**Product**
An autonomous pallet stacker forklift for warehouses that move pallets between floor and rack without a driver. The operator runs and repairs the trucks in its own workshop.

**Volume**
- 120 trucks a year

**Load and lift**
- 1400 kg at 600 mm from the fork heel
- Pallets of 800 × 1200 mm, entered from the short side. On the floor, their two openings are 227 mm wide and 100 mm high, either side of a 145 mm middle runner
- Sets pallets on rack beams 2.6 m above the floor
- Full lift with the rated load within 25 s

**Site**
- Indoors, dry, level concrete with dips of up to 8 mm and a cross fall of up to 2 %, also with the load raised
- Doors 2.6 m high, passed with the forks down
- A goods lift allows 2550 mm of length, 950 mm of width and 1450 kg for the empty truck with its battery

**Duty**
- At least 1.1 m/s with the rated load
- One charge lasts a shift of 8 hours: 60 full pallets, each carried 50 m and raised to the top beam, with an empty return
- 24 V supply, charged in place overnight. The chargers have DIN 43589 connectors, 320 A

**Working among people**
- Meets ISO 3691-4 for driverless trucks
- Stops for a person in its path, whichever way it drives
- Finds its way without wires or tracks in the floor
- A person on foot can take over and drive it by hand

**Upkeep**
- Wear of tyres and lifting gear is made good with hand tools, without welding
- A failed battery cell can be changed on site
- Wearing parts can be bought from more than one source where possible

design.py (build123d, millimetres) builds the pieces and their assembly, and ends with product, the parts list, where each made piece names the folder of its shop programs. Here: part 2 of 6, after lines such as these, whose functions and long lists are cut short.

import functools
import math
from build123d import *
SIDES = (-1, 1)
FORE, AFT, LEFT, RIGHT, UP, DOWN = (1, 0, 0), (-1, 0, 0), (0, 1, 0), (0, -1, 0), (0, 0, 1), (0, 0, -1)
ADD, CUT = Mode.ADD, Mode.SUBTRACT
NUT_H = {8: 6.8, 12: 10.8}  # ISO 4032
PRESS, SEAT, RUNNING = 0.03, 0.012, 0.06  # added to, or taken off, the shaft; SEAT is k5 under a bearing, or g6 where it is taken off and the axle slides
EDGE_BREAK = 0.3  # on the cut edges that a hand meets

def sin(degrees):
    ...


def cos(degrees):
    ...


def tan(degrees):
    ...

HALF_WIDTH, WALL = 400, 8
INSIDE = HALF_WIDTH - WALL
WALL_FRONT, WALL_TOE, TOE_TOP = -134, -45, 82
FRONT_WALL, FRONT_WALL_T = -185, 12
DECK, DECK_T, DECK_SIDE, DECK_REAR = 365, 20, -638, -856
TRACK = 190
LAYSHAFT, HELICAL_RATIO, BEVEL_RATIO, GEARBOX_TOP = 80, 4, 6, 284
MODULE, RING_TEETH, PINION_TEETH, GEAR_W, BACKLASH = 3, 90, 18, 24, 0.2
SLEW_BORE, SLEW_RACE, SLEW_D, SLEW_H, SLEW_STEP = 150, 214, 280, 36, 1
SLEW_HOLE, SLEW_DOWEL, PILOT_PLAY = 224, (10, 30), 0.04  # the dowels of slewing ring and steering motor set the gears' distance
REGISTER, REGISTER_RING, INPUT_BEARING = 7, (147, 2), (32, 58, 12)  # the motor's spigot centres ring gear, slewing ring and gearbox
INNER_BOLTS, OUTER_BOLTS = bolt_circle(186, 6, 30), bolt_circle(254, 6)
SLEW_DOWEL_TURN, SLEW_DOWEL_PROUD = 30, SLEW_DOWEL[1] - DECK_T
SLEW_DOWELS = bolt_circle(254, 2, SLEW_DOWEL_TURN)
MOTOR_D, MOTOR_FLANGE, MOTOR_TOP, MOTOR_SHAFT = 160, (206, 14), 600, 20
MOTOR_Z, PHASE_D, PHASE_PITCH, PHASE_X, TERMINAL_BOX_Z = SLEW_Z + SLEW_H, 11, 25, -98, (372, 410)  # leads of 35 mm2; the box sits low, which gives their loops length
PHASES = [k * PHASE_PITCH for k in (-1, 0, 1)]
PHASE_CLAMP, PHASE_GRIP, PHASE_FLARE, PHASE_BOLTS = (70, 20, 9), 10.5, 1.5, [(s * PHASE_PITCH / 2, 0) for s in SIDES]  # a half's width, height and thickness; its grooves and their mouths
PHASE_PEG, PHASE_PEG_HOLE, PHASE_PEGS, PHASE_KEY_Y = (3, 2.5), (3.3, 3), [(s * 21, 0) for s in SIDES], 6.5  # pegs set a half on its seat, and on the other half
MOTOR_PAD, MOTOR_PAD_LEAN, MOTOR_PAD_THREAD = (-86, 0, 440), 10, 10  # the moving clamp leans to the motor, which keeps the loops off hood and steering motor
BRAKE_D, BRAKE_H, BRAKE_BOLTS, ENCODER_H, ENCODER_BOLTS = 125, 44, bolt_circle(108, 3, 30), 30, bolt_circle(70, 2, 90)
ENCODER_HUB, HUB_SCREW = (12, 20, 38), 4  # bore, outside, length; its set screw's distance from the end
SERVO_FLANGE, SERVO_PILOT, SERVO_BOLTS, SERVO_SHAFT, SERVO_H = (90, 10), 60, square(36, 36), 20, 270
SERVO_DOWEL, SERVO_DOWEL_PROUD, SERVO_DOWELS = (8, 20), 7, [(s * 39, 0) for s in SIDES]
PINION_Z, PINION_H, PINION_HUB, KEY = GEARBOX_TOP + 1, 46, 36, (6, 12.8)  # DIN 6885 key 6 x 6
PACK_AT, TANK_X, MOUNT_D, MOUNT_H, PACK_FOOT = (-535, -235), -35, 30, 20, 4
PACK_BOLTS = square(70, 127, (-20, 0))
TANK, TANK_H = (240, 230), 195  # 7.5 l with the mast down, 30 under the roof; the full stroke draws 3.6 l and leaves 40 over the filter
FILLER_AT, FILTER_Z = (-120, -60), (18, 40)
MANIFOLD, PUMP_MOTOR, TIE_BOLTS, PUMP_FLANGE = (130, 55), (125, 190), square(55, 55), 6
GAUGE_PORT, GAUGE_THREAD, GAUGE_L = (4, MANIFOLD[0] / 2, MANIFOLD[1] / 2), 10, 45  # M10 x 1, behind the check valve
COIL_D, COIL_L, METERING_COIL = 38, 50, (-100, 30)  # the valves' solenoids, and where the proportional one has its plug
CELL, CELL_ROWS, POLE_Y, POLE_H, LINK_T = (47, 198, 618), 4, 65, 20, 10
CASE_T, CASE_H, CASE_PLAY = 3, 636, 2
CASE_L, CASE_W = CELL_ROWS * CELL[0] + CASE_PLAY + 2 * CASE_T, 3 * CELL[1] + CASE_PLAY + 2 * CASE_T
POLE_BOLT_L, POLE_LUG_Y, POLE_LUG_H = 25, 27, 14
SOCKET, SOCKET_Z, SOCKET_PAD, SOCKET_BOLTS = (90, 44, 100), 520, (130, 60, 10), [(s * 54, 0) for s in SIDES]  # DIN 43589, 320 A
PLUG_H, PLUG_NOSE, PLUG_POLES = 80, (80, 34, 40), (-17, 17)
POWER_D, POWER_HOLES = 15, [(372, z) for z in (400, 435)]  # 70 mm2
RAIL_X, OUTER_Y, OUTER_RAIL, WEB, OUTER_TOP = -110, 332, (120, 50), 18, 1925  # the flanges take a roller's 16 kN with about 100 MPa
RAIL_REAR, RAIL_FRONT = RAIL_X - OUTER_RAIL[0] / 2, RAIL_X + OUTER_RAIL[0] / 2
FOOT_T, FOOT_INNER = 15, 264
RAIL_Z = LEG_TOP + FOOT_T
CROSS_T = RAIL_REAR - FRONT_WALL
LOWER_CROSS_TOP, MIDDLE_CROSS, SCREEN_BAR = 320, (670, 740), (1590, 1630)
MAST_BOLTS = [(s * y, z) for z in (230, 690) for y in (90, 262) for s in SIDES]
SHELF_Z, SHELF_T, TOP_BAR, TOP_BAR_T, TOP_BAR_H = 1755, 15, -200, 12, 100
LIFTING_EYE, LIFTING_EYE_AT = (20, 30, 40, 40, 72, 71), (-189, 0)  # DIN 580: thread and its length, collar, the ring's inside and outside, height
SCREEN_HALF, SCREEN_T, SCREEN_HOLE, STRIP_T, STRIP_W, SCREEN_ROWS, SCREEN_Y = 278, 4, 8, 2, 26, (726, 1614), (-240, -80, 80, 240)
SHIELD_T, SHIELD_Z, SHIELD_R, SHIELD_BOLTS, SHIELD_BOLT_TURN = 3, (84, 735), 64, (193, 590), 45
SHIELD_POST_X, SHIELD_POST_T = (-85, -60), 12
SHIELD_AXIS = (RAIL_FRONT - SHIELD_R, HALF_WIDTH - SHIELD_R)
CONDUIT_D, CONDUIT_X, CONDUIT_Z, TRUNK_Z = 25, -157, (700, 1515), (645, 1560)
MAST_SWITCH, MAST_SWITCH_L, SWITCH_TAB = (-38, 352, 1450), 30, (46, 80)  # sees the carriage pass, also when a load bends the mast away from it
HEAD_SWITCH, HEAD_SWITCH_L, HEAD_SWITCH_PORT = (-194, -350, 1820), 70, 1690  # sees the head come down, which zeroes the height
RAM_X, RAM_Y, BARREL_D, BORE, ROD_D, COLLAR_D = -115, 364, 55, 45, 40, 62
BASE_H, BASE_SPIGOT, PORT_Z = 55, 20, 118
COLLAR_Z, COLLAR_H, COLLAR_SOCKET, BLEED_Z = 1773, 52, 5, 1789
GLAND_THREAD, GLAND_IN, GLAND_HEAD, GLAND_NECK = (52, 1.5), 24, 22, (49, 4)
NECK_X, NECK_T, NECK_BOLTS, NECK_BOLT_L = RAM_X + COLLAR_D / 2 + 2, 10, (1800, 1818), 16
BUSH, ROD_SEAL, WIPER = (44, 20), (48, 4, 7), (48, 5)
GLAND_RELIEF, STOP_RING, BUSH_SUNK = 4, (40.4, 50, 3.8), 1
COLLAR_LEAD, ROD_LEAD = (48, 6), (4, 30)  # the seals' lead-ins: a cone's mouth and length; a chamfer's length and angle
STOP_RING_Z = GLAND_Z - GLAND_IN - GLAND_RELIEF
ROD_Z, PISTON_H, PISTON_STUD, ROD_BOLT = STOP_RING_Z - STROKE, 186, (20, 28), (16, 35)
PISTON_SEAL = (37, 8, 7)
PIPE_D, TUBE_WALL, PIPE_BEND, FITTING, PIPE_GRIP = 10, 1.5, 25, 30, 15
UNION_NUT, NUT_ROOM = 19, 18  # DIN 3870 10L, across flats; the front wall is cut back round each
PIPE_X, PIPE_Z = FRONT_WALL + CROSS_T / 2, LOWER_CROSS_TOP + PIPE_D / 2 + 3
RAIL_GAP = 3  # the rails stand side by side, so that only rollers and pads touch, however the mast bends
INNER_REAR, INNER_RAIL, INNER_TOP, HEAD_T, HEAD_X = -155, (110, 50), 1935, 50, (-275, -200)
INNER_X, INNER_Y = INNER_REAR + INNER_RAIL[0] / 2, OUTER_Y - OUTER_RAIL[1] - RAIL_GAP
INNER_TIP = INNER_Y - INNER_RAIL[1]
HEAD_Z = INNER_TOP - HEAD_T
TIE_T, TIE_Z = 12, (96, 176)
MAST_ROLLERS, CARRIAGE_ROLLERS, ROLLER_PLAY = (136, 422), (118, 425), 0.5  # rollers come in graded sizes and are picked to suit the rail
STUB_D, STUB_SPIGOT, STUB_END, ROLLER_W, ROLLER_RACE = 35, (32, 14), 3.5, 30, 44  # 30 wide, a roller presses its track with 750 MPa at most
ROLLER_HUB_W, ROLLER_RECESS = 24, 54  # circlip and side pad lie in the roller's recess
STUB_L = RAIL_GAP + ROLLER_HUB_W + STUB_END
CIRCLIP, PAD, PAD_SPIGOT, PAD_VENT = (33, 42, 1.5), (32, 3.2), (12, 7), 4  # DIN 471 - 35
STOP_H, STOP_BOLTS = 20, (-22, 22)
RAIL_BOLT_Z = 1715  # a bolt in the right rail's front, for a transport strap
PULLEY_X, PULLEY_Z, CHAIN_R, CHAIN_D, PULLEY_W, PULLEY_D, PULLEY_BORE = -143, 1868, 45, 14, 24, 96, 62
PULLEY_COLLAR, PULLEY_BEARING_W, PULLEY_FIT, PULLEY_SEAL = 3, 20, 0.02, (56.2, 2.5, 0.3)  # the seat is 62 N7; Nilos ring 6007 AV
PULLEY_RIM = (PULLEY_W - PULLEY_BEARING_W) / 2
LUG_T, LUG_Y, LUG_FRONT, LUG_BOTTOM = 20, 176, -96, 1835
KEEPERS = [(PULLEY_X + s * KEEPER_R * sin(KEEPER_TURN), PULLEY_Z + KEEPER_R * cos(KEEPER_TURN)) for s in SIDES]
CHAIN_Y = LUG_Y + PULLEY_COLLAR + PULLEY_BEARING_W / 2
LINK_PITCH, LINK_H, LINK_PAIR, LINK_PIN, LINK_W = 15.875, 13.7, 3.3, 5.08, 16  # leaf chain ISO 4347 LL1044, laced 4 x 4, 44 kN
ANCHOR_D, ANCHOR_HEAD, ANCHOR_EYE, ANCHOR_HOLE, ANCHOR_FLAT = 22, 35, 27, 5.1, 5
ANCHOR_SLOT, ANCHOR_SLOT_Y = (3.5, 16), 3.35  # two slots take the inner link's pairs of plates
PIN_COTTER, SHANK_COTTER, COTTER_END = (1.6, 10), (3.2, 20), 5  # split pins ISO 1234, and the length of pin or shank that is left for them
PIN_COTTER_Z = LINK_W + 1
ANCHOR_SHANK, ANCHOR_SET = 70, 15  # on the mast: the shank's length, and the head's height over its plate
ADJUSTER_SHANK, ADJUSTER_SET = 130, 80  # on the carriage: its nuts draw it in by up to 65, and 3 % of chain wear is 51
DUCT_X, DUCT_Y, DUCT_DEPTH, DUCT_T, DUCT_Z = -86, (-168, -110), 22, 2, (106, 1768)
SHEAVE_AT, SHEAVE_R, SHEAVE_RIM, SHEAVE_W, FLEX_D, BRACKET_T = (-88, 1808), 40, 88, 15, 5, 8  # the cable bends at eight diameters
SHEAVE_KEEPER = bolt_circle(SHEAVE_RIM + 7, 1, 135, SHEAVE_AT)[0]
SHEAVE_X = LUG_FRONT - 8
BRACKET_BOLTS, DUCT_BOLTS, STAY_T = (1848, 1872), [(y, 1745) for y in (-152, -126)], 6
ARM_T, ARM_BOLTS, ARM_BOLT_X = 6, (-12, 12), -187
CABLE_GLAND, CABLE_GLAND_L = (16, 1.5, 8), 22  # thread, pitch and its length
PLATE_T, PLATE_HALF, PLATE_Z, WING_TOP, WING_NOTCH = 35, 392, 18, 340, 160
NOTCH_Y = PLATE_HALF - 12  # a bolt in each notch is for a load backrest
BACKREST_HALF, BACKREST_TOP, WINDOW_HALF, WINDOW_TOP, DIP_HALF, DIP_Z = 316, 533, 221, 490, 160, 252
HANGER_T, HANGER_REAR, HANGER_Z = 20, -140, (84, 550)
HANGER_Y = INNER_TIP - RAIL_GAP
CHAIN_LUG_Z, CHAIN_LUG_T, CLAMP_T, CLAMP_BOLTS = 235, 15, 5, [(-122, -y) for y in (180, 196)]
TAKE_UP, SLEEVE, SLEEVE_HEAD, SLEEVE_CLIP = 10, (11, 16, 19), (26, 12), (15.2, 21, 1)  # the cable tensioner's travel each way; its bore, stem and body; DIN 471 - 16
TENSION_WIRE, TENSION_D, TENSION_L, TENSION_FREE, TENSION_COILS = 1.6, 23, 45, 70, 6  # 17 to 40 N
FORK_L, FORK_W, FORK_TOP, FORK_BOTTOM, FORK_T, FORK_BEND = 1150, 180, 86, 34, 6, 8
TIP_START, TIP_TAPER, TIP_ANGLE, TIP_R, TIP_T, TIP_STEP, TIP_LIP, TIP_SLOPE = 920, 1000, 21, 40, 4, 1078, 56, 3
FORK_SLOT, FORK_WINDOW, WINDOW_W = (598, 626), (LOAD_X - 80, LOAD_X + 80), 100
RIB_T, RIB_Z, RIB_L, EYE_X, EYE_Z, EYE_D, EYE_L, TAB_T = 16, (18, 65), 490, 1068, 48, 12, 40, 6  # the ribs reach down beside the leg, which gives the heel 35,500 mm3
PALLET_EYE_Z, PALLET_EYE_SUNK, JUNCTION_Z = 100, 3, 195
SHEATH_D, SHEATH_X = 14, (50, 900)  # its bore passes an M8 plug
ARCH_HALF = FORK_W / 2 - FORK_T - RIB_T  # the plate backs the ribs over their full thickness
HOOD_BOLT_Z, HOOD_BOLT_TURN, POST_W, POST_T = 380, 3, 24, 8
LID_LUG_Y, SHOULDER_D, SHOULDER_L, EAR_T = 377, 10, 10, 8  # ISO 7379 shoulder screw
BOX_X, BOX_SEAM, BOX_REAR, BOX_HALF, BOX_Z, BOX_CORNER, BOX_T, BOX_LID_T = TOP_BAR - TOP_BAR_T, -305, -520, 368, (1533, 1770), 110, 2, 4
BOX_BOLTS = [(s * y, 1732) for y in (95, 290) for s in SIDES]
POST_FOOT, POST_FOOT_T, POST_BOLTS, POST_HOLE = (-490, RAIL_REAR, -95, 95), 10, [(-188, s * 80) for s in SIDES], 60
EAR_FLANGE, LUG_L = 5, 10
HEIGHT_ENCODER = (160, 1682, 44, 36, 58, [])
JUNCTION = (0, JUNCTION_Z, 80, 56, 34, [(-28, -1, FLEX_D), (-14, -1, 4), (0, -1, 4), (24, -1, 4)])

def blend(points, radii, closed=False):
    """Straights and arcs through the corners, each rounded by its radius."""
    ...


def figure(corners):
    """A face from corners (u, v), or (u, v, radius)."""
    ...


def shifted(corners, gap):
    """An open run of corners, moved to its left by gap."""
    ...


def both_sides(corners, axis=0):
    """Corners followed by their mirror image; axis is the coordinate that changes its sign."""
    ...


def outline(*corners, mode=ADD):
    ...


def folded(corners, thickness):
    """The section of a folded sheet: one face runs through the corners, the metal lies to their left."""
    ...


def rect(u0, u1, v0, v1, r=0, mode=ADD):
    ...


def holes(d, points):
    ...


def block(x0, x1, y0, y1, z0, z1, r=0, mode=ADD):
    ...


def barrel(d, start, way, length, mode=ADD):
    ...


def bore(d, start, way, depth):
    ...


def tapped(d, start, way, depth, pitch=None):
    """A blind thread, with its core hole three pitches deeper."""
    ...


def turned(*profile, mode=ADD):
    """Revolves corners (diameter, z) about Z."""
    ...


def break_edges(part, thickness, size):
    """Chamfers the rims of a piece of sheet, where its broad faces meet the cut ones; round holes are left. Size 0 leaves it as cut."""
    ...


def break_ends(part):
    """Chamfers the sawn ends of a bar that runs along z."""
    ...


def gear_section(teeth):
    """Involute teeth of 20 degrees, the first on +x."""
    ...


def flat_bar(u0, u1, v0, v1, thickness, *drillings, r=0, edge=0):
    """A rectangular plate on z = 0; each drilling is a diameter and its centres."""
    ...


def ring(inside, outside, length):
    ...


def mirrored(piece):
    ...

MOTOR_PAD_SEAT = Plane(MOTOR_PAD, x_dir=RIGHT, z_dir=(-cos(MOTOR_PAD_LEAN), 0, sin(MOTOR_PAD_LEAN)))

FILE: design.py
def make_traction_motor():
    (flange, t), spigot, end, root = MOTOR_FLANGE, SLEW_BORE - PILOT_PLAY, GEARBOX_TOP - REGISTER + 1, REGISTER_RING[0]
    with BuildPart() as part:
        turned((25.1, GEARBOX_TOP), (60, GEARBOX_TOP), (60, end), (spigot - 1, end), (spigot, end + 0.5), (spigot, end + 1.5), (root, end + 1.5), (root, end + 4.5), (spigot, end + 4.5),
               (spigot, MOTOR_Z), (flange, MOTOR_Z), (flange, MOTOR_Z + t), (MOTOR_D, MOTOR_Z + t), (MOTOR_D, MOTOR_TOP, 6),
               (25.1, MOTOR_TOP), (25.1, 575), (136, 575), (136, 540), (91, 540), (91, 390), (136, 390), (136, 355), (25.1, 355))
        for z in range(380, 540, 20):
            turned((MOTOR_D - 8, z), (MOTOR_D, z), (MOTOR_D, z + 8), (MOTOR_D - 8, z + 8), mode=CUT)
        block(PHASE_X - 8, -70, -34, 34, *TERMINAL_BOX_Z, 8)
        for y in PHASES:
            barrel(14, (PHASE_X, y, TERMINAL_BOX_Z[1]), UP, LUG_L)
        with BuildSketch(MOTOR_PAD_SEAT):
            Rectangle(2 * PHASE_PITCH, PHASE_CLAMP[1])
        extrude(amount=-2 * MOTOR_PAD_THREAD)
        for centre in PHASE_BOLTS:
            bore(5, MOTOR_PAD_SEAT.from_local_coords(centre), -MOTOR_PAD_SEAT.z_dir, MOTOR_PAD_THREAD)
        for centre in PHASE_PEGS:
            bore(PHASE_PEG_HOLE[0], MOTOR_PAD_SEAT.from_local_coords(centre), -MOTOR_PAD_SEAT.z_dir, PHASE_PEG_HOLE[1])
        for x, y in INNER_BOLTS:
            bore(11, (x, y, MOTOR_Z), UP, t)
        for x, y in BRAKE_BOLTS:
            bore(6, (x, y, MOTOR_TOP), DOWN, 14)
    return part.part


def make_phase_clamp():
    """One half. Two close on each other and squeeze the three leads, which leave by rounded mouths."""
    (w, h, t), (peg, proud), (hole, deep), mouth = PHASE_CLAMP, PHASE_PEG, PHASE_PEG_HOLE, PHASE_GRIP / 2
    with BuildPart() as part:
        add(flat_bar(-w / 2, w / 2, -h / 2, h / 2, t, (5.5, PHASE_BOLTS), r=2))
        for x in PHASES:
            bore(PHASE_GRIP, (x, -h / 2, t), LEFT, h)
        fillet([e for e in part.edges().filter_by(GeomType.CIRCLE) if math.isclose(e.radius, mouth)], PHASE_FLARE)
        for x, y in PHASE_PEGS:
            barrel(peg, (x, y, 0), DOWN, proud)
        for x, _ in PHASE_BOLTS:
            barrel(peg, (x, PHASE_KEY_Y, t), UP, proud)
            bore(hole, (x, -PHASE_KEY_Y, t), DOWN, deep)
        levels = part.edges().group_by(Axis.Z)
        chamfer(levels[0] + levels[-1], 0.6)
    return part.part


def make_traction_rotor():
    top = MOTOR_TOP + BRAKE_H + ENCODER_HUB[2] - 1
    with BuildPart() as part:
        turned((0, 256), (MOTOR_SHAFT - 1, 256), (MOTOR_SHAFT + SEAT, 256.5), (MOTOR_SHAFT + SEAT, GEARBOX_TOP - 2), (25, GEARBOX_TOP - 2), (25, 355.1), (34, 355.1), (34, 390), (90, 390), (90, 540), (34, 540), (34, 574.9),
               (25, 574.9), (25, MOTOR_TOP + 2), (MOTOR_SHAFT, MOTOR_TOP + 2), (MOTOR_SHAFT, MOTOR_TOP + 20), (ENCODER_HUB[0], MOTOR_TOP + 20), (ENCODER_HUB[0], top), (0, top))
        for z0, z1 in ((260, 280), (MOTOR_TOP + 3, MOTOR_TOP + 18)):
            block(0, KEY[1] - 0.3, -KEY[0] / 2, KEY[0] / 2, z0, z1)
    return part.part


def make_brake():
    with BuildPart() as part:
        turned((40, 0), (BRAKE_D, 0), (BRAKE_D, BRAKE_H, 2), (36, BRAKE_H), (36, 14.05), (96, 14.05), (96, 5.95), (40, 5.95))
        for x, y in BRAKE_BOLTS:
            bore(6.6, (x, y, 0), UP, BRAKE_H)
        for x, y in ENCODER_BOLTS:
            bore(4, (x, y, BRAKE_H), DOWN, 10)
        barrel(8, (45, 0, BRAKE_H), UP, LUG_L)
    return part.part


def make_brake_disc():
    with BuildPart() as part:
        turned((MOTOR_SHAFT, 2), (34, 2), (34, 6), (94, 6), (94, 14), (34, 14), (34, 19), (MOTOR_SHAFT, 19))
        block(0, KEY[1], -KEY[0] / 2, KEY[0] / 2, 2, 19, mode=CUT)
    return part.part


def make_motor_encoder():
    with BuildPart() as part:
        block(-10, 10, -42, 42, 0, 2, 5)
        barrel(58, (0, 0, 0), UP, ENCODER_H)
        for s in SIDES:
            barrel(8, (15, s * 10, ENCODER_H), UP, LUG_L)
        bore(ENCODER_HUB[1] + 0.1, (0, 0, 0), UP, ENCODER_H)
        for x, y in ENCODER_BOLTS:
            bore(4.5, (x, y, 0), UP, 2)
    return part.part


def sensor_hub(inside, outside, length):
    with BuildPart() as part:
        add(ring(inside, outside, length))
        bore(4, (0, 0, length - HUB_SCREW), LEFT, outside)
    return part.part


def make_ring_gear():
    with BuildPart() as part:
        with BuildSketch():
            add(gear_section(RING_TEETH))
            holes(SLEW_BORE, [(0, 0)])
            holes(11, INNER_BOLTS)
        extrude(amount=GEAR_W)
    return part.part


def make_slewing_inner_ring():
    with BuildPart() as part:
        turned((SLEW_BORE, 0), (SLEW_RACE - 4, 0), (SLEW_RACE - 4, 13), (SLEW_RACE + 10, 20), (SLEW_RACE - 4, 27), (SLEW_RACE - 4, SLEW_H), (SLEW_BORE, SLEW_H))
        for x, y in INNER_BOLTS:
            bore(11, (x, y, 0), UP, SLEW_H)
    return part.part


def make_slewing_outer_ring():
    race, top = SLEW_RACE - 3.9, SLEW_H + SLEW_STEP
    with BuildPart() as part:
        turned((race, 4), (SLEW_D, 4), (SLEW_D, top), (race, top), (race, 27), (race + 14, 20), (race, 13))
        for x, y in OUTER_BOLTS:
            bore(10, (x, y, top), DOWN, 24)
        for x, y in SLEW_DOWELS:
            bore(SLEW_DOWEL[0] + PILOT_PLAY, (x, y, top), DOWN, SLEW_DOWEL_PROUD + 1)
    return part.part


def make_steering_gearmotor():
    side, t = SERVO_FLANGE
    with BuildPart() as part:
        barrel(SERVO_PILOT - PILOT_PLAY, (0, 0, -8), UP, 8)
        block(-side / 2, side / 2, -side / 2, side / 2, 0, t, 6)
        barrel(80, (0, 0, t), UP, 105)
        block(-30, 30, -30, 30, 115, SERVO_H - 35, 8)
        barrel(58, (0, 0, SERVO_H - 35), UP, 35)
        for s in SIDES:
            barrel(12, (0, s * 14, SERVO_H), UP, LUG_L)
        for x, y in SERVO_BOLTS:
            bore(6.6, (x, y, 0), UP, t)
        for x, y in SERVO_DOWELS:
            bore(SERVO_DOWEL[0] + PILOT_PLAY, (x, y, 0), UP, SERVO_DOWEL_PROUD + 1)
        bore(25.1, (0, 0, -8), UP, 28)
        bore(50.1, (0, 0, 20), UP, 30.1)
    return part.part


def make_steering_shaft():
    end, shoulder = PINION_Z + 1 - DECK, PINION_Z + PINION_H - DECK
    d, key = SERVO_SHAFT - 0.02, KEY[0] - 0.04
    with BuildPart() as part:
        turned((0, end), (d - 1, end), (d, end + 0.5), (d, shoulder), (25, shoulder), (25, 20.05), (50, 20.05), (50, 50), (0, 50))
        block(0, KEY[1] - 0.3, -key / 2, key / 2, end + 4, shoulder - 4)
        bore(6, (0, 0, end), UP, 18)
    return part.part


def make_steering_pinion():
    with BuildPart() as part:
        extrude(gear_section(PINION_TEETH), GEAR_W + 1, UP)
        barrel(PINION_HUB, (0, 0, 0), UP, PINION_H)
        bore(SERVO_SHAFT, (0, 0, 0), UP, PINION_H)
        block(0, KEY[1], -KEY[0] / 2, KEY[0] / 2, 0, PINION_H, mode=CUT)
    return part.part


def make_pinion_washer():
    return ring(6.6, 32, 4)


def barrel_sensor(length):
    """M12 x 1 barrel: its face is at z = 0, its lead leaves toward -z."""
    with BuildPart() as part:
        turned((0, 0), (EYE_D - 1, 0), (EYE_D, -0.5), (EYE_D, -length), (7, -length), (7, -length - 5), (0, -length - 5))
    return part.part


def make_sensor_nut():
    with BuildPart() as part:
        hexagon(17, 0, 4)
        bore(EYE_D, (0, 0, 0), UP, 4)
    return part.part


# ---- Power pack
def make_oil_tank():
    (x, y), h, (rear, _), (front, v) = (side / 2 for side in TANK), TANK_H, PACK_BOLTS[0], PACK_BOLTS[-1]
    with BuildPart() as part:
        add(flat_bar(rear - 10, front + 10, -v - 10, v + 10, PACK_FOOT, (9, PACK_BOLTS), r=10))
        block(TANK_X - x, TANK_X + x, -y, y, PACK_FOOT, h, 20)
        block(TANK_X + 2 - x, TANK_X + x - 2, 2 - y, y - 2, PACK_FOOT + 2, h - 14, 18, CUT)
        bore(90, (0, 0, h - 14), UP, 14)
        for centre in TIE_BOLTS:
            bore(6, (*centre, h), DOWN, 12)
        barrel(30, (*FILLER_AT, h), UP, 15)  # filler neck
        barrel(42, (*FILLER_AT, h + 15), UP, 20)  # breather cap
        bore(24, (*FILLER_AT, h - 14), UP, 44)
        bore(4, (*FILLER_AT, h + 22), FORE, 21)
    return part.part


def make_pump_manifold():
    """With gear pump, suction filter, check and relief valves. The oil returns through a seat valve, which holds the load, and then a proportional valve, which sets its speed."""
    half, h = MANIFOLD[0] / 2, MANIFOLD[1]
    port = -RAM_Y - PACK_AT[1]
    with BuildPart() as part:
        block(-half, half, -half, half, 0, h, 4)
        block(-30, 30, -30, 30, -70, 0, 8)
        barrel(14, (0, 0, 0), DOWN, TANK_H - FILTER_Z[1])
        barrel(56, (0, 0, FILTER_Z[0] - TANK_H), UP, FILTER_Z[1] - FILTER_Z[0])
        barrel(20, (0, -half, h / 2), RIGHT, -port - half + 10)
        barrel(18, (0, port, h / 2), FORE, 30)
        barrel(COIL_D, (-30, half, h / 2), LEFT, COIL_L)
        barrel(22, (30, half, h / 2), LEFT, 28)
        barrel(8, (-30, half + COIL_L, h / 2), LEFT, LUG_L)
        barrel(COIL_D, (-half, METERING_COIL[1], h / 2), AFT, COIL_L)
        barrel(8, (*METERING_COIL, h / 2), LEFT, COIL_D / 2 + LUG_L)
        bore(GAUGE_THREAD, GAUGE_PORT, RIGHT, 12)
        for x, y in TIE_BOLTS:
            bore(6.6, (x, y, 0), UP, h)
    return part.part

def make_pressure_sensor():
    """Weighs the load, and sees the chains go slack when the forks land."""
    with BuildPart() as part:
        shank(GAUGE_THREAD, 10)
        hexagon(17, 0, 8)
        turned((0, 8), (16, 8), (16, GAUGE_L - 10, 2), (10, GAUGE_L - 10), (10, GAUGE_L), (0, GAUGE_L))
    return part.part


def make_pump_motor():
    d, h = PUMP_MOTOR
    with BuildPart() as part:
        turned((0, 0), (d, 0), (d, h - 35), (d - 6, h - 35), (d - 6, h, 12), (0, h))
        add(flat_bar(-MANIFOLD[0] / 2, MANIFOLD[0] / 2, -MANIFOLD[0] / 2, MANIFOLD[0] / 2, PUMP_FLANGE, (6.6, TIE_BOLTS), r=4))
        for s in SIDES:
            barrel(14, (s * 18, d / 2 - 8, h - 55), LEFT, LUG_L + 8)
    return part.part


def make_rubber_mount():
    with BuildPart() as part:
        turned((0, -DECK_T), (8, -DECK_T), (8, 0), (MOUNT_D, 0), (MOUNT_D, MOUNT_H), (8, MOUNT_H), (8, MOUNT_H - 10), (0, MOUNT_H - 10))
    return part.part


# ---- Battery
def make_case_bottom():
    return flat_bar(CASE_T - CASE_L / 2, CASE_L / 2 - CASE_T, CASE_T - CASE_W / 2, CASE_W / 2 - CASE_T, CASE_T)


def make_case_side():
    return flat_bar(-CASE_W / 2, CASE_W / 2, 0, CASE_H, CASE_T)


def make_case_end():
    half = CASE_L / 2 - CASE_T
    with BuildPart() as part:
        with BuildSketch():
            outline(*both_sides([(half, 0), (half, CASE_H), (35, CASE_H + 50, 20)]))
            holes(30, [(0, CASE_H + 20)])  # for the lifting hook
        extrude(amount=CASE_T)
    return part.part


def make_cell():
    l, w, h = CELL
    with BuildPart() as part:
        block(-l / 2, l / 2, -w / 2, w / 2, 0, h, 3)
        barrel(34, (0, 0, h), UP, 26)
        for s in SIDES:
            barrel(26, (0, s * POLE_Y, h), UP, POLE_H)
            bore(10, (0, s * POLE_Y, h + POLE_H), DOWN, 19)
    return part.part


def cell_link(pitch):
    """A copper braid, moulded over with rubber."""
    with BuildPart() as part:
        with BuildSketch():
            SlotCenterToCenter(pitch, 28)
            holes(10.5, [(s * pitch / 2, 0) for s in SIDES])
        extrude(amount=LINK_T)
    return part.part


def make_pole_lug():
    with BuildPart() as part:
        with BuildSketch():
            with Locations((0, POLE_LUG_Y / 2)):
                SlotCenterToCenter(POLE_LUG_Y, 28, rotation=90)
            holes(10.5, [(0, 0)])
        extrude(amount=LINK_T)
        barrel(POWER_D + 6, (0, POLE_LUG_Y, 0), UP, POLE_LUG_H)
    return part.part


def make_pole_bolt():
    """Its plastic head seals on the connector."""
    with BuildPart() as part:
        shank(10, POLE_BOLT_L)
        barrel(26, (0, 0, 0), UP, 3)
        hexagon(22, 3, 12)
    return part.part


def make_battery_socket():
    """The truck's half of the connector."""
    (w, d, h), (nose_w, nose_d, nose_l) = SOCKET, PLUG_NOSE
    with BuildPart() as part:
        block(-w / 2, w / 2, -d / 2, d / 2, 0, h, 8)
        block(-SOCKET_PAD[0] / 2, SOCKET_PAD[0] / 2, d / 2 - EAR_FLANGE, d / 2, h / 2 - 12, h / 2 + 12)
        block(-nose_w / 2 - 0.1, nose_w / 2 + 0.1, -nose_d / 2 - 0.1, nose_d / 2 + 0.1, h - nose_l - 1, h, 5, CUT)
        for x, _ in SOCKET_BOLTS:
            bore(6.6, (x, d / 2, h / 2), RIGHT, EAR_FLANGE)
        for x in PLUG_POLES:
            barrel(POWER_D + 6, (x, 0, 0), DOWN, LUG_L)
    return part.part


def make_battery_plug():
    """The battery's half: with the lid open it is pulled up by its handle and put on the charger's lead."""
    (w, d, _), (nose_w, nose_d, nose_l) = SOCKET, PLUG_NOSE
    with BuildPart() as part:
        block(-w / 2, w / 2, -d / 2, d / 2, 0, PLUG_H, 8)
        block(-nose_w / 2, nose_w / 2, -nose_d / 2, nose_d / 2, -nose_l, 0, 5)
        for x in PLUG_POLES:
            barrel(POWER_D + 6, (x, 0, PLUG_H), UP, LUG_L)
        with BuildSketch(Plane.XZ.offset(d / 2)):
            rect(-w / 2, w / 2, PLUG_H - 40, PLUG_H + 45, 12)
            rect(9 - w / 2, w / 2 - 9, PLUG_H, PLUG_H + 32, 6, CUT)
        extrude(amount=10)
    return part.part


# ---- Outer mast
def channel(size, length):
    """Hot-rolled mast channel, its back on y = 0."""
    w, h = size
    with BuildPart() as part:
        with BuildSketch():
            rect(-w / 2, w / 2, 0, h)
            rect(WEB - w / 2, w / 2 - WEB, WEB, h, mode=CUT)
        extrude(amount=length)
        break_ends(part)
    return part.part


def anchor_hole(x, y):
    flat = x + ANCHOR_FLAT + 0.25
    add(Face(Wire.make_circle(6.25, Plane((x, y, 0)))) & figure([(x - 7, y - 7), (flat, y - 7), (flat, y + 7), (x - 7, y + 7)]), mode=CUT)


def make_outer_rail():
    return channel(OUTER_RAIL, OUTER_TOP - RAIL_Z)


def make_mast_foot():
    """Its outer corner is rounded to lie inside the shield."""
    toe, edge = RAIL_FRONT - SHIELD_T - 1, INSIDE - 2
    with BuildPart() as part:
        with BuildSketch():
            outline((FRONT_WALL, FOOT_INNER), (RAIL_FRONT, FOOT_INNER), (RAIL_FRONT, OUTER_Y), (toe, OUTER_Y), (toe, edge, SHIELD_R - 10), (FRONT_WALL, edge))
            holes(BASE_SPIGOT + 0.5, [(RAM_X, RAM_Y)])
        extrude(amount=FOOT_T)
    return part.part


def make_lower_crossmember(edge=EDGE_BREAK):
    return flat_bar(-OUTER_Y, OUTER_Y, RAIL_Z, LOWER_CROSS_TOP, CROSS_T, (13.5, MAST_BOLTS[:4]), edge=edge)


def make_middle_crossmember():
    return flat_bar(-OUTER_Y, OUTER_Y, *MIDDLE_CROSS, CROSS_T, (13.5, MAST_BOLTS[4:]), (6, [(y, SCREEN_ROWS[0]) for y in SCREEN_Y]))


def make_screen_bar(edge=EDGE_BREAK):
    return flat_bar(-OUTER_Y, OUTER_Y, *SCREEN_BAR, POST_T, (6, [(y, SCREEN_ROWS[1]) for y in SCREEN_Y]), edge=edge)


def make_mast_shelf(edge=EDGE_BREAK):
    """Ties the rails, holds the cylinders' necks and anchors the chains."""
    half = RAM_Y + BARREL_D / 2 + 8
    with BuildPart() as part:
        with BuildSketch():
            outline(*both_sides([(BOX_X, half - 30), (RAIL_REAR, half, 20), (RAM_X + 38, half, 30), (RAM_X + 38, OUTER_Y), (RAIL_REAR, OUTER_Y)], 1))
            holes(6, [(ARM_BOLT_X, SHEAVE_AT[0] + SHEAVE_R + y) for y in ARM_BOLTS])
            holes(10, POST_BOLTS)
            holes(LIFTING_EYE[0], [LIFTING_EYE_AT])
            holes(EYE_D, [HEAD_SWITCH[:2]])
            for s in SIDES:  # open toward the rail, which closes the seat
                anchor_hole(PULLEY_X - CHAIN_R, s * CHAIN_Y)
                holes(BARREL_D + 0.6, [(RAM_X, s * RAM_Y)])
                rect(RAM_X - 15, RAM_X + 15, s * OUTER_Y, s * RAM_Y, mode=CUT)
        extrude(amount=SHELF_T)
        break_edges(part, SHELF_T, edge)
        for s in SIDES:
            bore(8, (RAM_X, s * half, SHELF_T / 2), (0, -s, 0), 10)
    return part.part


def make_top_bar():
    return flat_bar(-OUTER_Y, OUTER_Y, SHELF_Z - TOP_BAR_H, SHELF_Z, TOP_BAR_T, (8, BOX_BOLTS), (5, unit_holes(HEIGHT_ENCODER)))


def shield_seat(s, z):
    """A shield screw's place on the outside of the curve, z pointing out."""
    way = Vector(cos(SHIELD_BOLT_TURN), s * sin(SHIELD_BOLT_TURN), 0)
    return Plane(Vector(SHIELD_AXIS[0], s * SHIELD_AXIS[1], z) + way * SHIELD_R, x_dir=UP, z_dir=way)


def make_shield_post():
    seat = shield_seat(1, SHIELD_POST_T / 2).offset(-SHIELD_T)
    with BuildPart() as part:
        with BuildSketch():
            rect(*SHIELD_POST_X, OUTER_Y, HALF_WIDTH)
            with Locations(SHIELD_AXIS):
                Circle(SHIELD_R - SHIELD_T, mode=Mode.INTERSECT)
        extrude(amount=SHIELD_POST_T)
        tapped(6, seat.origin, -seat.z_dir, 11)
    return part.part


def make_switch_tab():
    (_, y, z), (w, h) = MAST_SWITCH, SWITCH_TAB
    with BuildPart() as part:
        with BuildSketch():
            outline((OUTER_Y, z - h / 2), (OUTER_Y + w, z - h / 2, 10), (OUTER_Y + w, z + h / 2, 10), (OUTER_Y, z + h / 2))
            holes(EYE_D, [(y, z)])
        extrude(amount=TAB_T)
    return part.part


def make_neck_bracket():
    """Its two bolts steady the cylinder's collar."""
    low, top, edge = NECK_BOLTS[0] - 12, NECK_BOLTS[1] + 12, RAM_Y + 26
    with BuildPart() as part:
        with BuildSketch():
            outline((OUTER_Y, low), (edge, low, 8), (edge, top, 8), (OUTER_Y, top))
            holes(8, [(RAM_Y, z) for z in NECK_BOLTS])
        extrude(amount=NECK_T)
    return part.part


def make_conduit():
    return ring(CONDUIT_D - 2 * TUBE_WALL, CONDUIT_D, CONDUIT_Z[1] - CONDUIT_Z[0])


def make_right_shield(edge=EDGE_BREAK):
    """Covers the cylinder's foot and its pipes."""
    with BuildPart() as part:
        with BuildSketch(Plane.XY.offset(SHIELD_Z[0])):
            folded([(WALL_FRONT + 1, -HALF_WIDTH), (RAIL_FRONT, -HALF_WIDTH, SHIELD_R), (RAIL_FRONT, -OUTER_Y - 2)], SHIELD_T)
        extrude(amount=SHIELD_Z[1] - SHIELD_Z[0])
        break_edges(part, SHIELD_T, edge)
        if edge:
            chamfer(part.faces().sort_by(Axis.Y)[-1].edges().filter_by(Axis.Z), edge)  # the end beside the rail
        for z in SHIELD_BOLTS:
            bore(6.6, shield_seat(-1, z).origin, -shield_seat(-1, z).z_dir, 2 * SHIELD_T)
    return part.part


def make_left_shield(edge=EDGE_BREAK):
    return mirrored(make_right_shield(edge))


def make_screen():
    return flat_bar(-SCREEN_HALF, SCREEN_HALF, SCREEN_ROWS[0] - 14, SCREEN_ROWS[1] + 14, SCREEN_T, (SCREEN_HOLE, [(y, z) for y in SCREEN_Y for z in SCREEN_ROWS]), r=6)


def make_screen_strip(edge=EDGE_BREAK):
    return flat_bar(-SCREEN_HALF, SCREEN_HALF, -STRIP_W / 2, STRIP_W / 2, STRIP_T, (6.6, [(y, 0) for y in SCREEN_Y]), r=3, edge=edge)


def make_cable_arm():
    return flat_bar(TOP_BAR + 3, SHEAVE_X + 14, -22, 22, ARM_T, (6.6, [(ARM_BOLT_X, y) for y in ARM_BOLTS]), (CABLE_GLAND[0], [(SHEAVE_X, 0)]), r=6)


# ---- Lift cylinders: single-acting plungers
def make_cylinder_base():
    with BuildPart() as part:
        turned((0, -12), (BASE_SPIGOT - 2, -12), (BASE_SPIGOT, -11), (BASE_SPIGOT, 0), (BARREL_D, 0), (BARREL_D, BASE_H - 3), (BARREL_D - 6, BASE_H), (BORE - 0.2, BASE_H),
               (BORE - 0.2, BASE_H + 7), (BORE - 2.2, BASE_H + 8), (8, BASE_H + 8), (8, 18), (0, 18))
        bore(14, (-BARREL_D / 2, 0, PORT_Z - RAIL_Z), FORE, 14)  # DIN 3852 port for a taper thread M14 x 1.5
        bore(12.5, (-BARREL_D / 2, 0, PORT_Z - RAIL_Z), FORE, BARREL_D / 2 - 2)
        add(Solid.make_cone(6.25, 0, 6.25 / tan(59), Plane((-2, 0, PORT_Z - RAIL_Z), z_dir=FORE)), mode=CUT)
    return part.part


def make_cylinder_tube():
    return ring(BORE, BARREL_D, COLLAR_Z + COLLAR_SOCKET - RAIL_Z - BASE_H)


def make_cylinder_collar():
    """The piston's seal passes the bleed port untouched, and a cone leads it into the tube."""
    thread, mouth, relief = GLAND_THREAD[0], GLAND_NECK[0] + 4.8, STOP_RING_Z - COLLAR_Z
    (lead, lead_l), throat = COLLAR_LEAD, BORE - 0.2
    with BuildPart() as part:
        turned((BARREL_D + 0.2, 0), (COLLAR_D, 0), (COLLAR_D, COLLAR_H - 0.5), (COLLAR_D - 1, COLLAR_H), (mouth + 1, COLLAR_H), (mouth, COLLAR_H - 0.5), (mouth, COLLAR_H - GLAND_NECK[1]),
               (thread, COLLAR_H - GLAND_NECK[1]), (thread, relief + GLAND_RELIEF), (thread + 0.5, relief + GLAND_RELIEF), (thread + 0.5, relief), (lead, relief),
               (lead, COLLAR_SOCKET + 0.5 + lead_l), (throat, COLLAR_SOCKET + 0.5), (throat, COLLAR_SOCKET), (BARREL_D + 0.2, COLLAR_SOCKET))
        bore(8, (0, -COLLAR_D / 2, BLEED_Z - COLLAR_Z), LEFT, 10)  # DIN 3852 port for a taper thread M8 x 1
    return part.part


def make_bleed_valve():
    with BuildPart() as part:
        shank(8, 8)
        hexagon(10, 0, 4.5)
    return part.part


def make_gland():
    thread, (neck, neck_l), rod, (seal, low, high) = GLAND_THREAD[0], GLAND_NECK, ROD_D + 0.4, ROD_SEAL
    with BuildPart() as part:
        turned((BUSH[0], -GLAND_IN), (thread - 2, -GLAND_IN), (thread, 1 - GLAND_IN), (thread, -neck_l), (neck, -neck_l), (neck, 0), (COLLAR_D, 0), (COLLAR_D, GLAND_HEAD - 1),
               (COLLAR_D - 2, GLAND_HEAD), (WIPER[0], GLAND_HEAD), (WIPER[0], GLAND_HEAD - WIPER[1]), (rod, GLAND_HEAD - WIPER[1]), (rod, low + high), (seal, low + high), (seal, low),
               (rod, low), (rod, BUSH[1] + BUSH_SUNK - GLAND_IN), (BUSH[0], BUSH[1] + BUSH_SUNK - GLAND_IN))
        for s in SIDES:  # for a pin spanner
            bore(5, (s * COLLAR_D / 2, 0, GLAND_HEAD - 8), (-s, 0, 0), 4)
    return part.part


def make_stop_ring():
    """Lies under the gland and takes the piston at the end of its stroke."""
    return ring(*STOP_RING)


def make_plunger():
    length, (lead, angle) = HEAD_Z - ROD_Z, ROD_LEAD
    with BuildPart() as part:
        turned((0, 0), (ROD_D, 0), (ROD_D, length - lead), (ROD_D - 2 * lead * tan(angle), length), (0, length))
        tapped(PISTON_STUD[0], (0, 0, 0), UP, PISTON_STUD[1] + 5)
        tapped(ROD_BOLT[0], (0, 0, length), DOWN, ROD_BOLT[1])
    return part.part


def make_piston():
    """Guides the plunger's foot and ends its stroke on the stop ring, which the controller nears at creep speed; the oil round the plunger passes through its holes."""
    (stud, stud_l), band, (root, land, groove) = PISTON_STUD, BORE - 0.5, PISTON_SEAL
    low, high = land - PISTON_H, land + groove - PISTON_H
    with BuildPart() as part:
        turned((0, -PISTON_H), (band - 2, -PISTON_H), (band, 1 - PISTON_H), (band, low), (root, low), (root, high), (band, high), (band, 30 - PISTON_H), (BORE - 1, 31 - PISTON_H), (BORE - 1, 0),
               (stud - 4, 0), (stud - 4, 5), (stud, 5), (stud, stud_l - 1.5), (stud - 3, stud_l), (0, stud_l))
        bore(8, (0, 0, -PISTON_H), UP, 45)
        bore(5, (-BORE / 2, 0, 38 - PISTON_H), FORE, BORE)
    return part.part


def make_burst_valve():
    reach = RAM_X - BARREL_D / 2 - PIPE_X
    with BuildPart() as part:
        block(-9, 12, -9, 9, -9, FITTING - PIPE_GRIP, 2)
        hexagon(UNION_NUT, FITTING - PIPE_GRIP, FITTING)
        barrel(19, (12, 0, 0), FORE, reach - 12)
        barrel(14, (reach, 0, 0), FORE, 11)
        bore(PIPE_D, (0, 0, FITTING), DOWN, PIPE_GRIP)
        bore(7, (0, 0, -3), UP, FITTING)
        bore(7, (0, 0, 0), FORE, reach + 11)
    return part.part


def make_flow_valve():
    with BuildPart() as part:
        block(-9, 18, -PIPE_GRIP, PIPE_GRIP, -PIPE_GRIP, PIPE_GRIP, 2)
        barrel(18, (-9, 0, 0), AFT, 33)
        for way in (LEFT, DOWN):
            with BuildSketch(Plane(Vector(way) * FITTING, z_dir=way)):
                RegularPolygon(UNION_NUT / 2, 6, major_radius=False)
            extrude(amount=-PIPE_GRIP)
            bore(PIPE_D, Vector(way) * FITTING, -Vector(way), PIPE_GRIP)
            bore(7, Vector(way) * -3, way, FITTING)
        bore(8, (3, 0, 0), AFT, 45)
    return part.part


PIPE_DROP = PIPE_Z - PORT_Z - FITTING + PIPE_GRIP
PIPE_RUN = 2 * RAM_Y - FITTING + PIPE_GRIP


def make_cross_pipe():
    with BuildPart() as part:
        with BuildSketch(Plane((0, -PIPE_RUN, 0), z_dir=LEFT)):
            Circle(PIPE_D / 2)
            Circle(PIPE_D / 2 - TUBE_WALL, mode=CUT)
        sweep(path=blend([Vector(0, -PIPE_RUN, 0), Vector(), Vector(0, 0, -PIPE_DROP)], [0, PIPE_BEND, 0]))
    return part.part


def make_drop_pipe():
    return ring(PIPE_D - 2 * TUBE_WALL, PIPE_D, PIPE_DROP - FITTING + PIPE_GRIP)


# ---- Inner mast
def inner_rail(s):
    """Its stubs stand on the middle of the outer rail."""
    with BuildPart() as part:
        add(channel(INNER_RAIL, INNER_TOP - RAIL_Z))
        for z in MAST_ROLLERS:
            bore(STUB_SPIGOT[0], (s * (INNER_X - RAIL_X), 0, z - RAIL_Z), LEFT, WEB)
        for x in STOP_BOLTS:
            bore(8, (x, 0, INNER_TOP - RAIL_Z - STOP_H / 2), LEFT, WEB)
    return part.part


def make_inner_rail():
    with BuildPart() as part:
        add(inner_rail(-1))
        tapped(10, (INNER_RAIL[0] / 2, WEB / 2, RAIL_BOLT_Z - RAIL_Z), AFT, 18)
    return part.part


def make_left_inner_rail():
    return inner_rail(1)


def make_mast_head(edge=EDGE_BREAK):
    """A bow that passes behind the outer rails and sits on both plungers."""
    rear, front = HEAD_X
    half, gap, nose = RAM_Y + 34, OUTER_Y + 5, RAM_X + 34
    with BuildPart() as part:
        with BuildSketch():
            outline(*both_sides([(rear, half, 90), (nose, half, 30), (nose, gap, 20), (RAIL_REAR - 5, gap, 4), (RAIL_REAR - 5, INNER_Y - 2, 4), (INNER_REAR, INNER_Y - 2),
                                 (INNER_REAR, INNER_TIP), (front, INNER_TIP, 10)], 1))
            holes(17.5, [(RAM_X, s * RAM_Y) for s in SIDES])
        extrude(amount=HEAD_T)
        break_edges(part, HEAD_T, edge)
    return part.part


def make_mast_tie():
    return flat_bar(-INNER_TIP, INNER_TIP, *TIE_Z, TIE_T)


def make_pulley_lug():
    with BuildPart() as part:
        with BuildSketch():
            outline((HEAD_X[0] + 8, HEAD_Z), (HEAD_X[1], HEAD_Z), (HEAD_X[1], INNER_TOP - 6), (LUG_FRONT, INNER_TOP - 6, 12), (LUG_FRONT, LUG_BOTTOM, 4), (HEAD_X[1], LUG_BOTTOM, 30))
            holes(STUB_SPIGOT[0], [(PULLEY_X, PULLEY_Z)])
            holes(8, KEEPERS)
        extrude(amount=LUG_T)
        for z in BRACKET_BOLTS:
            tapped(6, (LUG_FRONT, z, LUG_T / 2), AFT, 14)
    return part.part


def stub_axle(collar, width):
    (spigot, spigot_l), seat, groove = STUB_SPIGOT, STUB_D + SEAT, collar + width
    with BuildPart() as part:
        turned((0, -spigot_l), (spigot - 4.1, -spigot_l), (spigot - 0.1, 2 - spigot_l), (spigot - 0.1, 0), (ROLLER_RACE - 2, 0), (ROLLER_RACE - 2, collar), (seat, collar), (seat, groove),
               (CIRCLIP[0], groove), (CIRCLIP[0], groove + CIRCLIP[2] + 0.1), (seat, groove + CIRCLIP[2] + 0.1), (seat, groove + STUB_END - 0.5), (seat - 1, groove + STUB_END), (0, groove + STUB_END))
    return part.part


def make_stub():
    with BuildPart() as part:
        add(stub_axle(RAIL_GAP, ROLLER_HUB_W))
        bore(PAD_SPIGOT[0], (0, 0, STUB_L), DOWN, 9)
    return part.part


def make_pulley_stub():
    return stub_axle(PULLEY_COLLAR - PULLEY_SEAL[2], PULLEY_BEARING_W + 2 * PULLEY_SEAL[2])


def make_side_pad():
    (d, t), (spigot, length) = PAD, PAD_SPIGOT
    with BuildPart() as part:
        turned((PAD_VENT, -length), (spigot - 1, -length), (spigot + 0.08, 0.5 - length), (spigot + 0.08, 0), (d, 0), (d, t - 1), (d - 2, t), (PAD_VENT, t))
    return part.part


def roller_inner_ring(w):
    with BuildPart() as part:
        turned((STUB_D, 0), (ROLLER_RACE, 0), (ROLLER_RACE, w / 2 - 3), (ROLLER_RACE + 6, w / 2), (ROLLER_RACE, w / 2 + 3), (ROLLER_RACE, w), (STUB_D, w))
    return part.part


def roller_outer_ring(d, w):
    race = ROLLER_RACE + 0.08
    with BuildPart() as part:
        turned((race, 0), (d, 0, 1.5), (d, w, 1.5), (race, w), (race, w / 2 + 3), (race + 6, w / 2), (race, w / 2 - 3))
    return part.part


def roller(rail):
    """The outer ring, which overhangs its bearing."""
    with BuildPart() as part:
        add(roller_outer_ring(ROLLER_RECESS + 4, ROLLER_HUB_W))
        tread = rail[0] - 2 * WEB - ROLLER_PLAY
        turned((ROLLER_RECESS, 0), (tread, 0, 1.5), (tread, ROLLER_W, 1.5), (ROLLER_RECESS, ROLLER_W))
    return part.part


def make_pulley_seal():
    """A pressed steel ring: it lies on the bearing's inner ring, and its lip on the outer one keeps the grease in."""
    lip, h, t = PULLEY_SEAL
    with BuildPart() as part:
        turned((STUB_D + 0.1, 0), (ROLLER_RACE, 0), (ROLLER_RACE + 4, h - t), (lip - 2 * t, h - t), (lip - 2 * t, 0), (lip, 0), (lip, h), (ROLLER_RACE + 4 - t, h), (ROLLER_RACE - t, t), (STUB_D + 0.1, t))
    return part.part


def make_chain_pulley():
    tread, seat, shoulder = 2 * CHAIN_R - CHAIN_D, PULLEY_BORE - PULLEY_FIT, PULLEY_W - PULLEY_RIM
    with BuildPart() as part:
        turned((seat + 1, 0), (PULLEY_D, 0), (PULLEY_D, 3), (tread, 3), (tread, PULLEY_W - 3), (PULLEY_D, PULLEY_W - 3), (PULLEY_D, PULLEY_W), (PULLEY_BORE - 4, PULLEY_W),
               (PULLEY_BORE - 4, shoulder), (seat, shoulder), (seat, 0.5))
    return part.part


def anchor_profile(length):
    return [(0, -length), (10, -length), (12, 1 - length), (12, 0), (ANCHOR_D, 0), (ANCHOR_D, ANCHOR_HEAD - 1), (ANCHOR_D - 2, ANCHOR_HEAD), (0, ANCHOR_HEAD)]


def anchor(length):
    slot, depth = ANCHOR_SLOT
    with BuildPart() as part:
        turned(*anchor_profile(length))
        for s in SIDES:
            for inner, outer in ((ANCHOR_SLOT_Y - slot / 2, ANCHOR_SLOT_Y + slot / 2), (LINK_W / 2, ANCHOR_D)):
                block(-ANCHOR_D, ANCHOR_D, s * inner, s * outer, ANCHOR_HEAD - depth, ANCHOR_HEAD, mode=CUT)
        for d, z in ((ANCHOR_HOLE, ANCHOR_EYE), (SHANK_COTTER[0], COTTER_END - length)):
            bore(d, (0, -ANCHOR_D / 2, z), LEFT, ANCHOR_D)
        block(ANCHOR_FLAT, 7, -7, 7, -length, 2 - NUT_H[12], mode=CUT)  # keeps the chain from twisting when its nuts are set
    return part.part


def make_chain_anchor():
    return anchor(ANCHOR_SHANK)


def make_chain_adjuster():
    return anchor(ADJUSTER_SHANK)


def make_anchor_pin():
    """The chain's connecting pin: a head at one end, a split pin at the other."""
    end = LINK_W + COTTER_END
    with BuildPart() as part:
        turned((0, -1.5), (8, -1.5), (8, 0), (LINK_PIN, 0), (LINK_PIN, end - 0.5), (LINK_PIN - 1, end), (0, end))
        bore(PIN_COTTER[0], (-LINK_PIN, 0, PIN_COTTER_Z), FORE, 2 * LINK_PIN)
    return part.part


def make_end_link():
    """The leaf chain's last inner link: two pairs of plates on the first riveted pin."""
    with BuildPart() as part:
        for s in SIDES:
            with BuildSketch(Plane.XY.offset(s * ANCHOR_SLOT_Y)):
                with Locations((0, LINK_PITCH / 2)):
                    SlotCenterToCenter(LINK_PITCH, LINK_H, rotation=90)
                holes(LINK_PIN + 0.05, [(0, 0)])
            extrude(amount=LINK_PAIR / 2, both=True)
        barrel(LINK_PIN, (0, LINK_PITCH, -LINK_W / 2), UP, LINK_W)
    return part.part


def make_roller_stop():
    half = INNER_RAIL[0] / 2 - WEB - 1
    return flat_bar(-half, half, 0, STOP_H, LUG_T, (9, [(x, STOP_H / 2) for x in STOP_BOLTS]))


def make_cable_duct():
    near, far = DUCT_Y
    with BuildPart() as part:
        with BuildSketch(Plane.XY.offset(DUCT_Z[0])):
            folded([(DUCT_X - DUCT_DEPTH, near), (DUCT_X, near, 2 * DUCT_T), (DUCT_X, far, 2 * DUCT_T), (DUCT_X - DUCT_DEPTH, far)], DUCT_T)
        extrude(amount=DUCT_Z[1] - DUCT_Z[0])
        for y, z in DUCT_BOLTS:
            bore(5.5, (DUCT_X, y, z), AFT, DUCT_T)
    return part.part


def make_duct_stay():
    return flat_bar(INNER_REAR + TIE_T, DUCT_X + 4, DUCT_Y[0] - 1, DUCT_Y[1] + 1, STAY_T)


def make_sheave_bracket():
    (y, z), (near, far), low = SHEAVE_AT, DUCT_Y, DUCT_BOLTS[0][1] - 12
    with BuildPart() as part:
        with BuildSketch():
            outline((near + 6, low, 3), (far - 6, low, 3), (far - 6, z - 14, 4), (y + 12, z - 14, 6), (y + 12, z + 10, 8), (near + 20, BRACKET_BOLTS[1] + 10, 8),
                    (-LUG_Y, BRACKET_BOLTS[1] + 10, 3), (-LUG_Y, DUCT_Z[1] + 6, 3), (near + 6, DUCT_Z[1] + 6))
            holes(6.6, [(LUG_T / 2 - LUG_Y, v) for v in BRACKET_BOLTS])
            holes(5, [*DUCT_BOLTS, SHEAVE_KEEPER])
            holes(8, [SHEAVE_AT])
        extrude(amount=BRACKET_T)
    return part.part


def make_cable_sheave():
    root, half, groove = 2 * SHEAVE_R - FLEX_D, SHEAVE_W / 2, FLEX_D / 2 + 0.5
    with BuildPart() as part:
        turned((SHOULDER_D + 0.1, -half), (SHEAVE_RIM, -half), (SHEAVE_RIM, -groove), (root, -groove), (root, groove), (SHEAVE_RIM, groove), (SHEAVE_RIM, half), (SHOULDER_D + 0.1, half))
    return part.part

# ---- Carriage and forks
def make_carriage_plate(edge=EDGE_BREAK):
    with BuildPart() as part:
        with BuildSketch():
            outline(*both_sides([(PLATE_HALF, PLATE_Z, 10), (PLATE_HALF, WING_NOTCH - 22), (NOTCH_Y, WING_NOTCH - 14, 4), (NOTCH_Y, WING_NOTCH + 14, 4), (PLATE_HALF, WING_NOTCH + 22),
                                 (PLATE_HALF, WING_TOP, 55), (BACKREST_HALF, WING_TOP, 8), (BACKREST_HALF, BACKREST_TOP, 6)]))
            outline(*both_sides([(WINDOW_HALF, WINDOW_TOP, 8), (WINDOW_HALF, WING_TOP, 6), (DIP_HALF + 6, WING_TOP, 8), (DIP_HALF, DIP_Z + 12, 12), (DIP_HALF / 2, DIP_Z, 300)]), mode=CUT)
            for s in SIDES:  # arches over the legs
                rect(s * TRACK - ARCH_HALF, s * TRACK + ARCH_HALF, 0, FORK_TOP - FORK_T, 6, CUT)
            holes(EYE_D, [(0, PALLET_EYE_Z)])
        extrude(amount=PLATE_T)
        break_edges(part, PLATE_T, edge)
        for y, z in unit_holes(JUNCTION):
            tapped(5, (y, z, 0), UP, 10)
        for s in SIDES:
            tapped(10, (s * NOTCH_Y, WING_NOTCH, PLATE_T / 2), (-s, 0, 0), 20)
    return part.part


def make_roller_hanger(edge=EDGE_BREAK):
    low, top = HANGER_Z
    with BuildPart() as part:
        with BuildSketch():
            outline((-PLATE_T, low), (-PLATE_T, top, 25), (INNER_X + 8, top, 25), (HANGER_REAR, CARRIAGE_ROLLERS[1] + 25, 30), (HANGER_REAR, low, 15))
            holes(STUB_SPIGOT[0], [(INNER_X, z) for z in CARRIAGE_ROLLERS])
        extrude(amount=HANGER_T)
        break_edges(part, HANGER_T, edge)
    return part.part


def make_chain_lug():
    with BuildPart() as part:
        with BuildSketch():
            rect(-132, -PLATE_T, 2 - DUCT_Y[0], HANGER_Y - HANGER_T)
            anchor_hole(PULLEY_X + CHAIN_R, CHAIN_Y)
            holes(5, [(x, -y) for x, y in CLAMP_BOLTS])
        extrude(amount=CHAIN_LUG_T)
    return part.part


def make_cable_clamp():
    """Reaches into the duct and guides the cable's tensioner."""
    y, behind, end, half = SHEAVE_AT[0] - SHEAVE_R, DUCT_X - DUCT_DEPTH - 5, CLAMP_BOLTS[1][1] - 8, SLEEVE_HEAD[0] / 2
    with BuildPart() as part:
        with BuildSketch():
            outline((-131, end, 3), (behind, end, 3), (behind, y - half, 2), (SHEAVE_X + half, y - half, 8), (SHEAVE_X + half, y + half, 8), (-131, y + half, 3))
            holes(5.5, CLAMP_BOLTS)
            holes(SLEEVE[1], [(SHEAVE_X, y)])
        extrude(amount=CLAMP_T)
    return part.part


def make_tension_sleeve():
    """The cable's gland is screwed into its head, and the spring draws it down. z = 0 is the underside of its guide."""
    (way, stem, body), (head, head_l), (root, _, t), (gland, _, gland_l) = SLEEVE, SLEEVE_HEAD, SLEEVE_CLIP, CABLE_GLAND
    groove, low, stem = CLAMP_T + TAKE_UP, -TENSION_L - head_l, stem - 0.1
    with BuildPart() as part:
        turned((way, low), (head, low), (head, -TENSION_L), (body, -TENSION_L), (body, -TAKE_UP), (stem, -TAKE_UP), (stem, groove), (root, groove), (root, groove + t + 0.1),
               (stem, groove + t + 0.1), (stem, groove + 4), (stem - 2, groove + 5), (way, groove + 5))
        tapped(gland, (0, 0, low), UP, gland_l + 2, CABLE_GLAND[1])
    return part.part


def make_tension_spring():
    return ring(TENSION_D - 2 * TENSION_WIRE, TENSION_D, TENSION_L)


def make_cable_gland():
    with BuildPart() as part:
        shank(CABLE_GLAND[0], CABLE_GLAND[2])
        hexagon(20, 0, 15)
        turned((0, 15), (18, 15), (18, CABLE_GLAND_L, 5), (0, CABLE_GLAND_L))
        bore(FLEX_D - 0.3, (0, 0, CABLE_GLAND_L), DOWN, CABLE_GLAND_L + CABLE_GLAND[2])
    return part.part


def make_fork(edge=EDGE_BREAK):
    half, r = FORK_W / 2, FORK_BEND + FORK_T
    with BuildPart() as part:
        with BuildSketch(Plane.YZ):
            folded([(half, FORK_BOTTOM), (half, FORK_TOP, r), (-half, FORK_TOP, r), (-half, FORK_BOTTOM)], FORK_T)
        extrude(amount=TIP_START)
        with BuildSketch(Plane.XY.offset(FORK_TOP)):
            rect(*FORK_SLOT, -WINDOW_W / 2, WINDOW_W / 2, 8)
            rect(*FORK_WINDOW, -WINDOW_W / 2, WINDOW_W / 2, 12)
        extrude(amount=-FORK_T, mode=CUT)
        break_edges(part, FORK_T, edge)
    return part.part


def make_fork_rib():
    return flat_bar(0, RIB_L, *RIB_Z, RIB_T)


def make_fork_sheath():
    """Keeps the tip sensor's lead up in the fork's corner, clear of the leg."""
    return ring(SHEATH_D - 2 * TUBE_WALL, SHEATH_D, SHEATH_X[1] - SHEATH_X[0])


TIP_RIM = both_sides([(TIP_START, -FORK_W / 2), (TIP_TAPER, -FORK_W / 2, 150), (FORK_L, -FORK_W / 2 + (FORK_L - TIP_TAPER) * tan(TIP_ANGLE), TIP_R)], 1)
TIP_PLANE = Plane((TIP_START, 0, FORK_TOP - FORK_T), x_dir=(cos(TIP_SLOPE), 0, -sin(TIP_SLOPE)), z_dir=(sin(TIP_SLOPE), 0, cos(TIP_SLOPE)))


def make_tip_rim(edge=EDGE_BREAK):
    with BuildPart() as part:
        with BuildSketch(Plane.XY.offset(FORK_BOTTOM)):
            folded(TIP_RIM, TIP_T)
        extrude(amount=FORK_TOP - FORK_BOTTOM)
        split(bisect_by=TIP_PLANE.offset(FORK_T / 2), keep=Keep.BOTTOM)
        for s in SIDES:  # the nose is cut back for the sensor's beam
            with BuildSketch(Plane((TIP_STEP, s * (FORK_W / 2 - (TIP_STEP - TIP_TAPER) * tan(TIP_ANGLE)), FORK_BOTTOM)).rotated((0, 0, -s * TIP_ANGLE))):
                rect(0, 120, -60, 60)
            extrude(amount=TIP_LIP - FORK_BOTTOM, mode=CUT)
        break_edges(part, TIP_T, edge)
    return part.part


def make_tip_plate():
    with BuildPart() as part:
        with BuildSketch():
            outline(*((x - TIP_START, *rest) for x, *rest in shifted(TIP_RIM, TIP_T)))
        extrude(amount=FORK_T)
    return part.part


def make_eye_tab():
    return flat_bar(-40, 40, FORK_BOTTOM, FORK_TOP - FORK_T - (EYE_X + TAB_T - TIP_START) * tan(TIP_SLOPE), TAB_T, (EYE_D, [(0, EYE_Z)]))
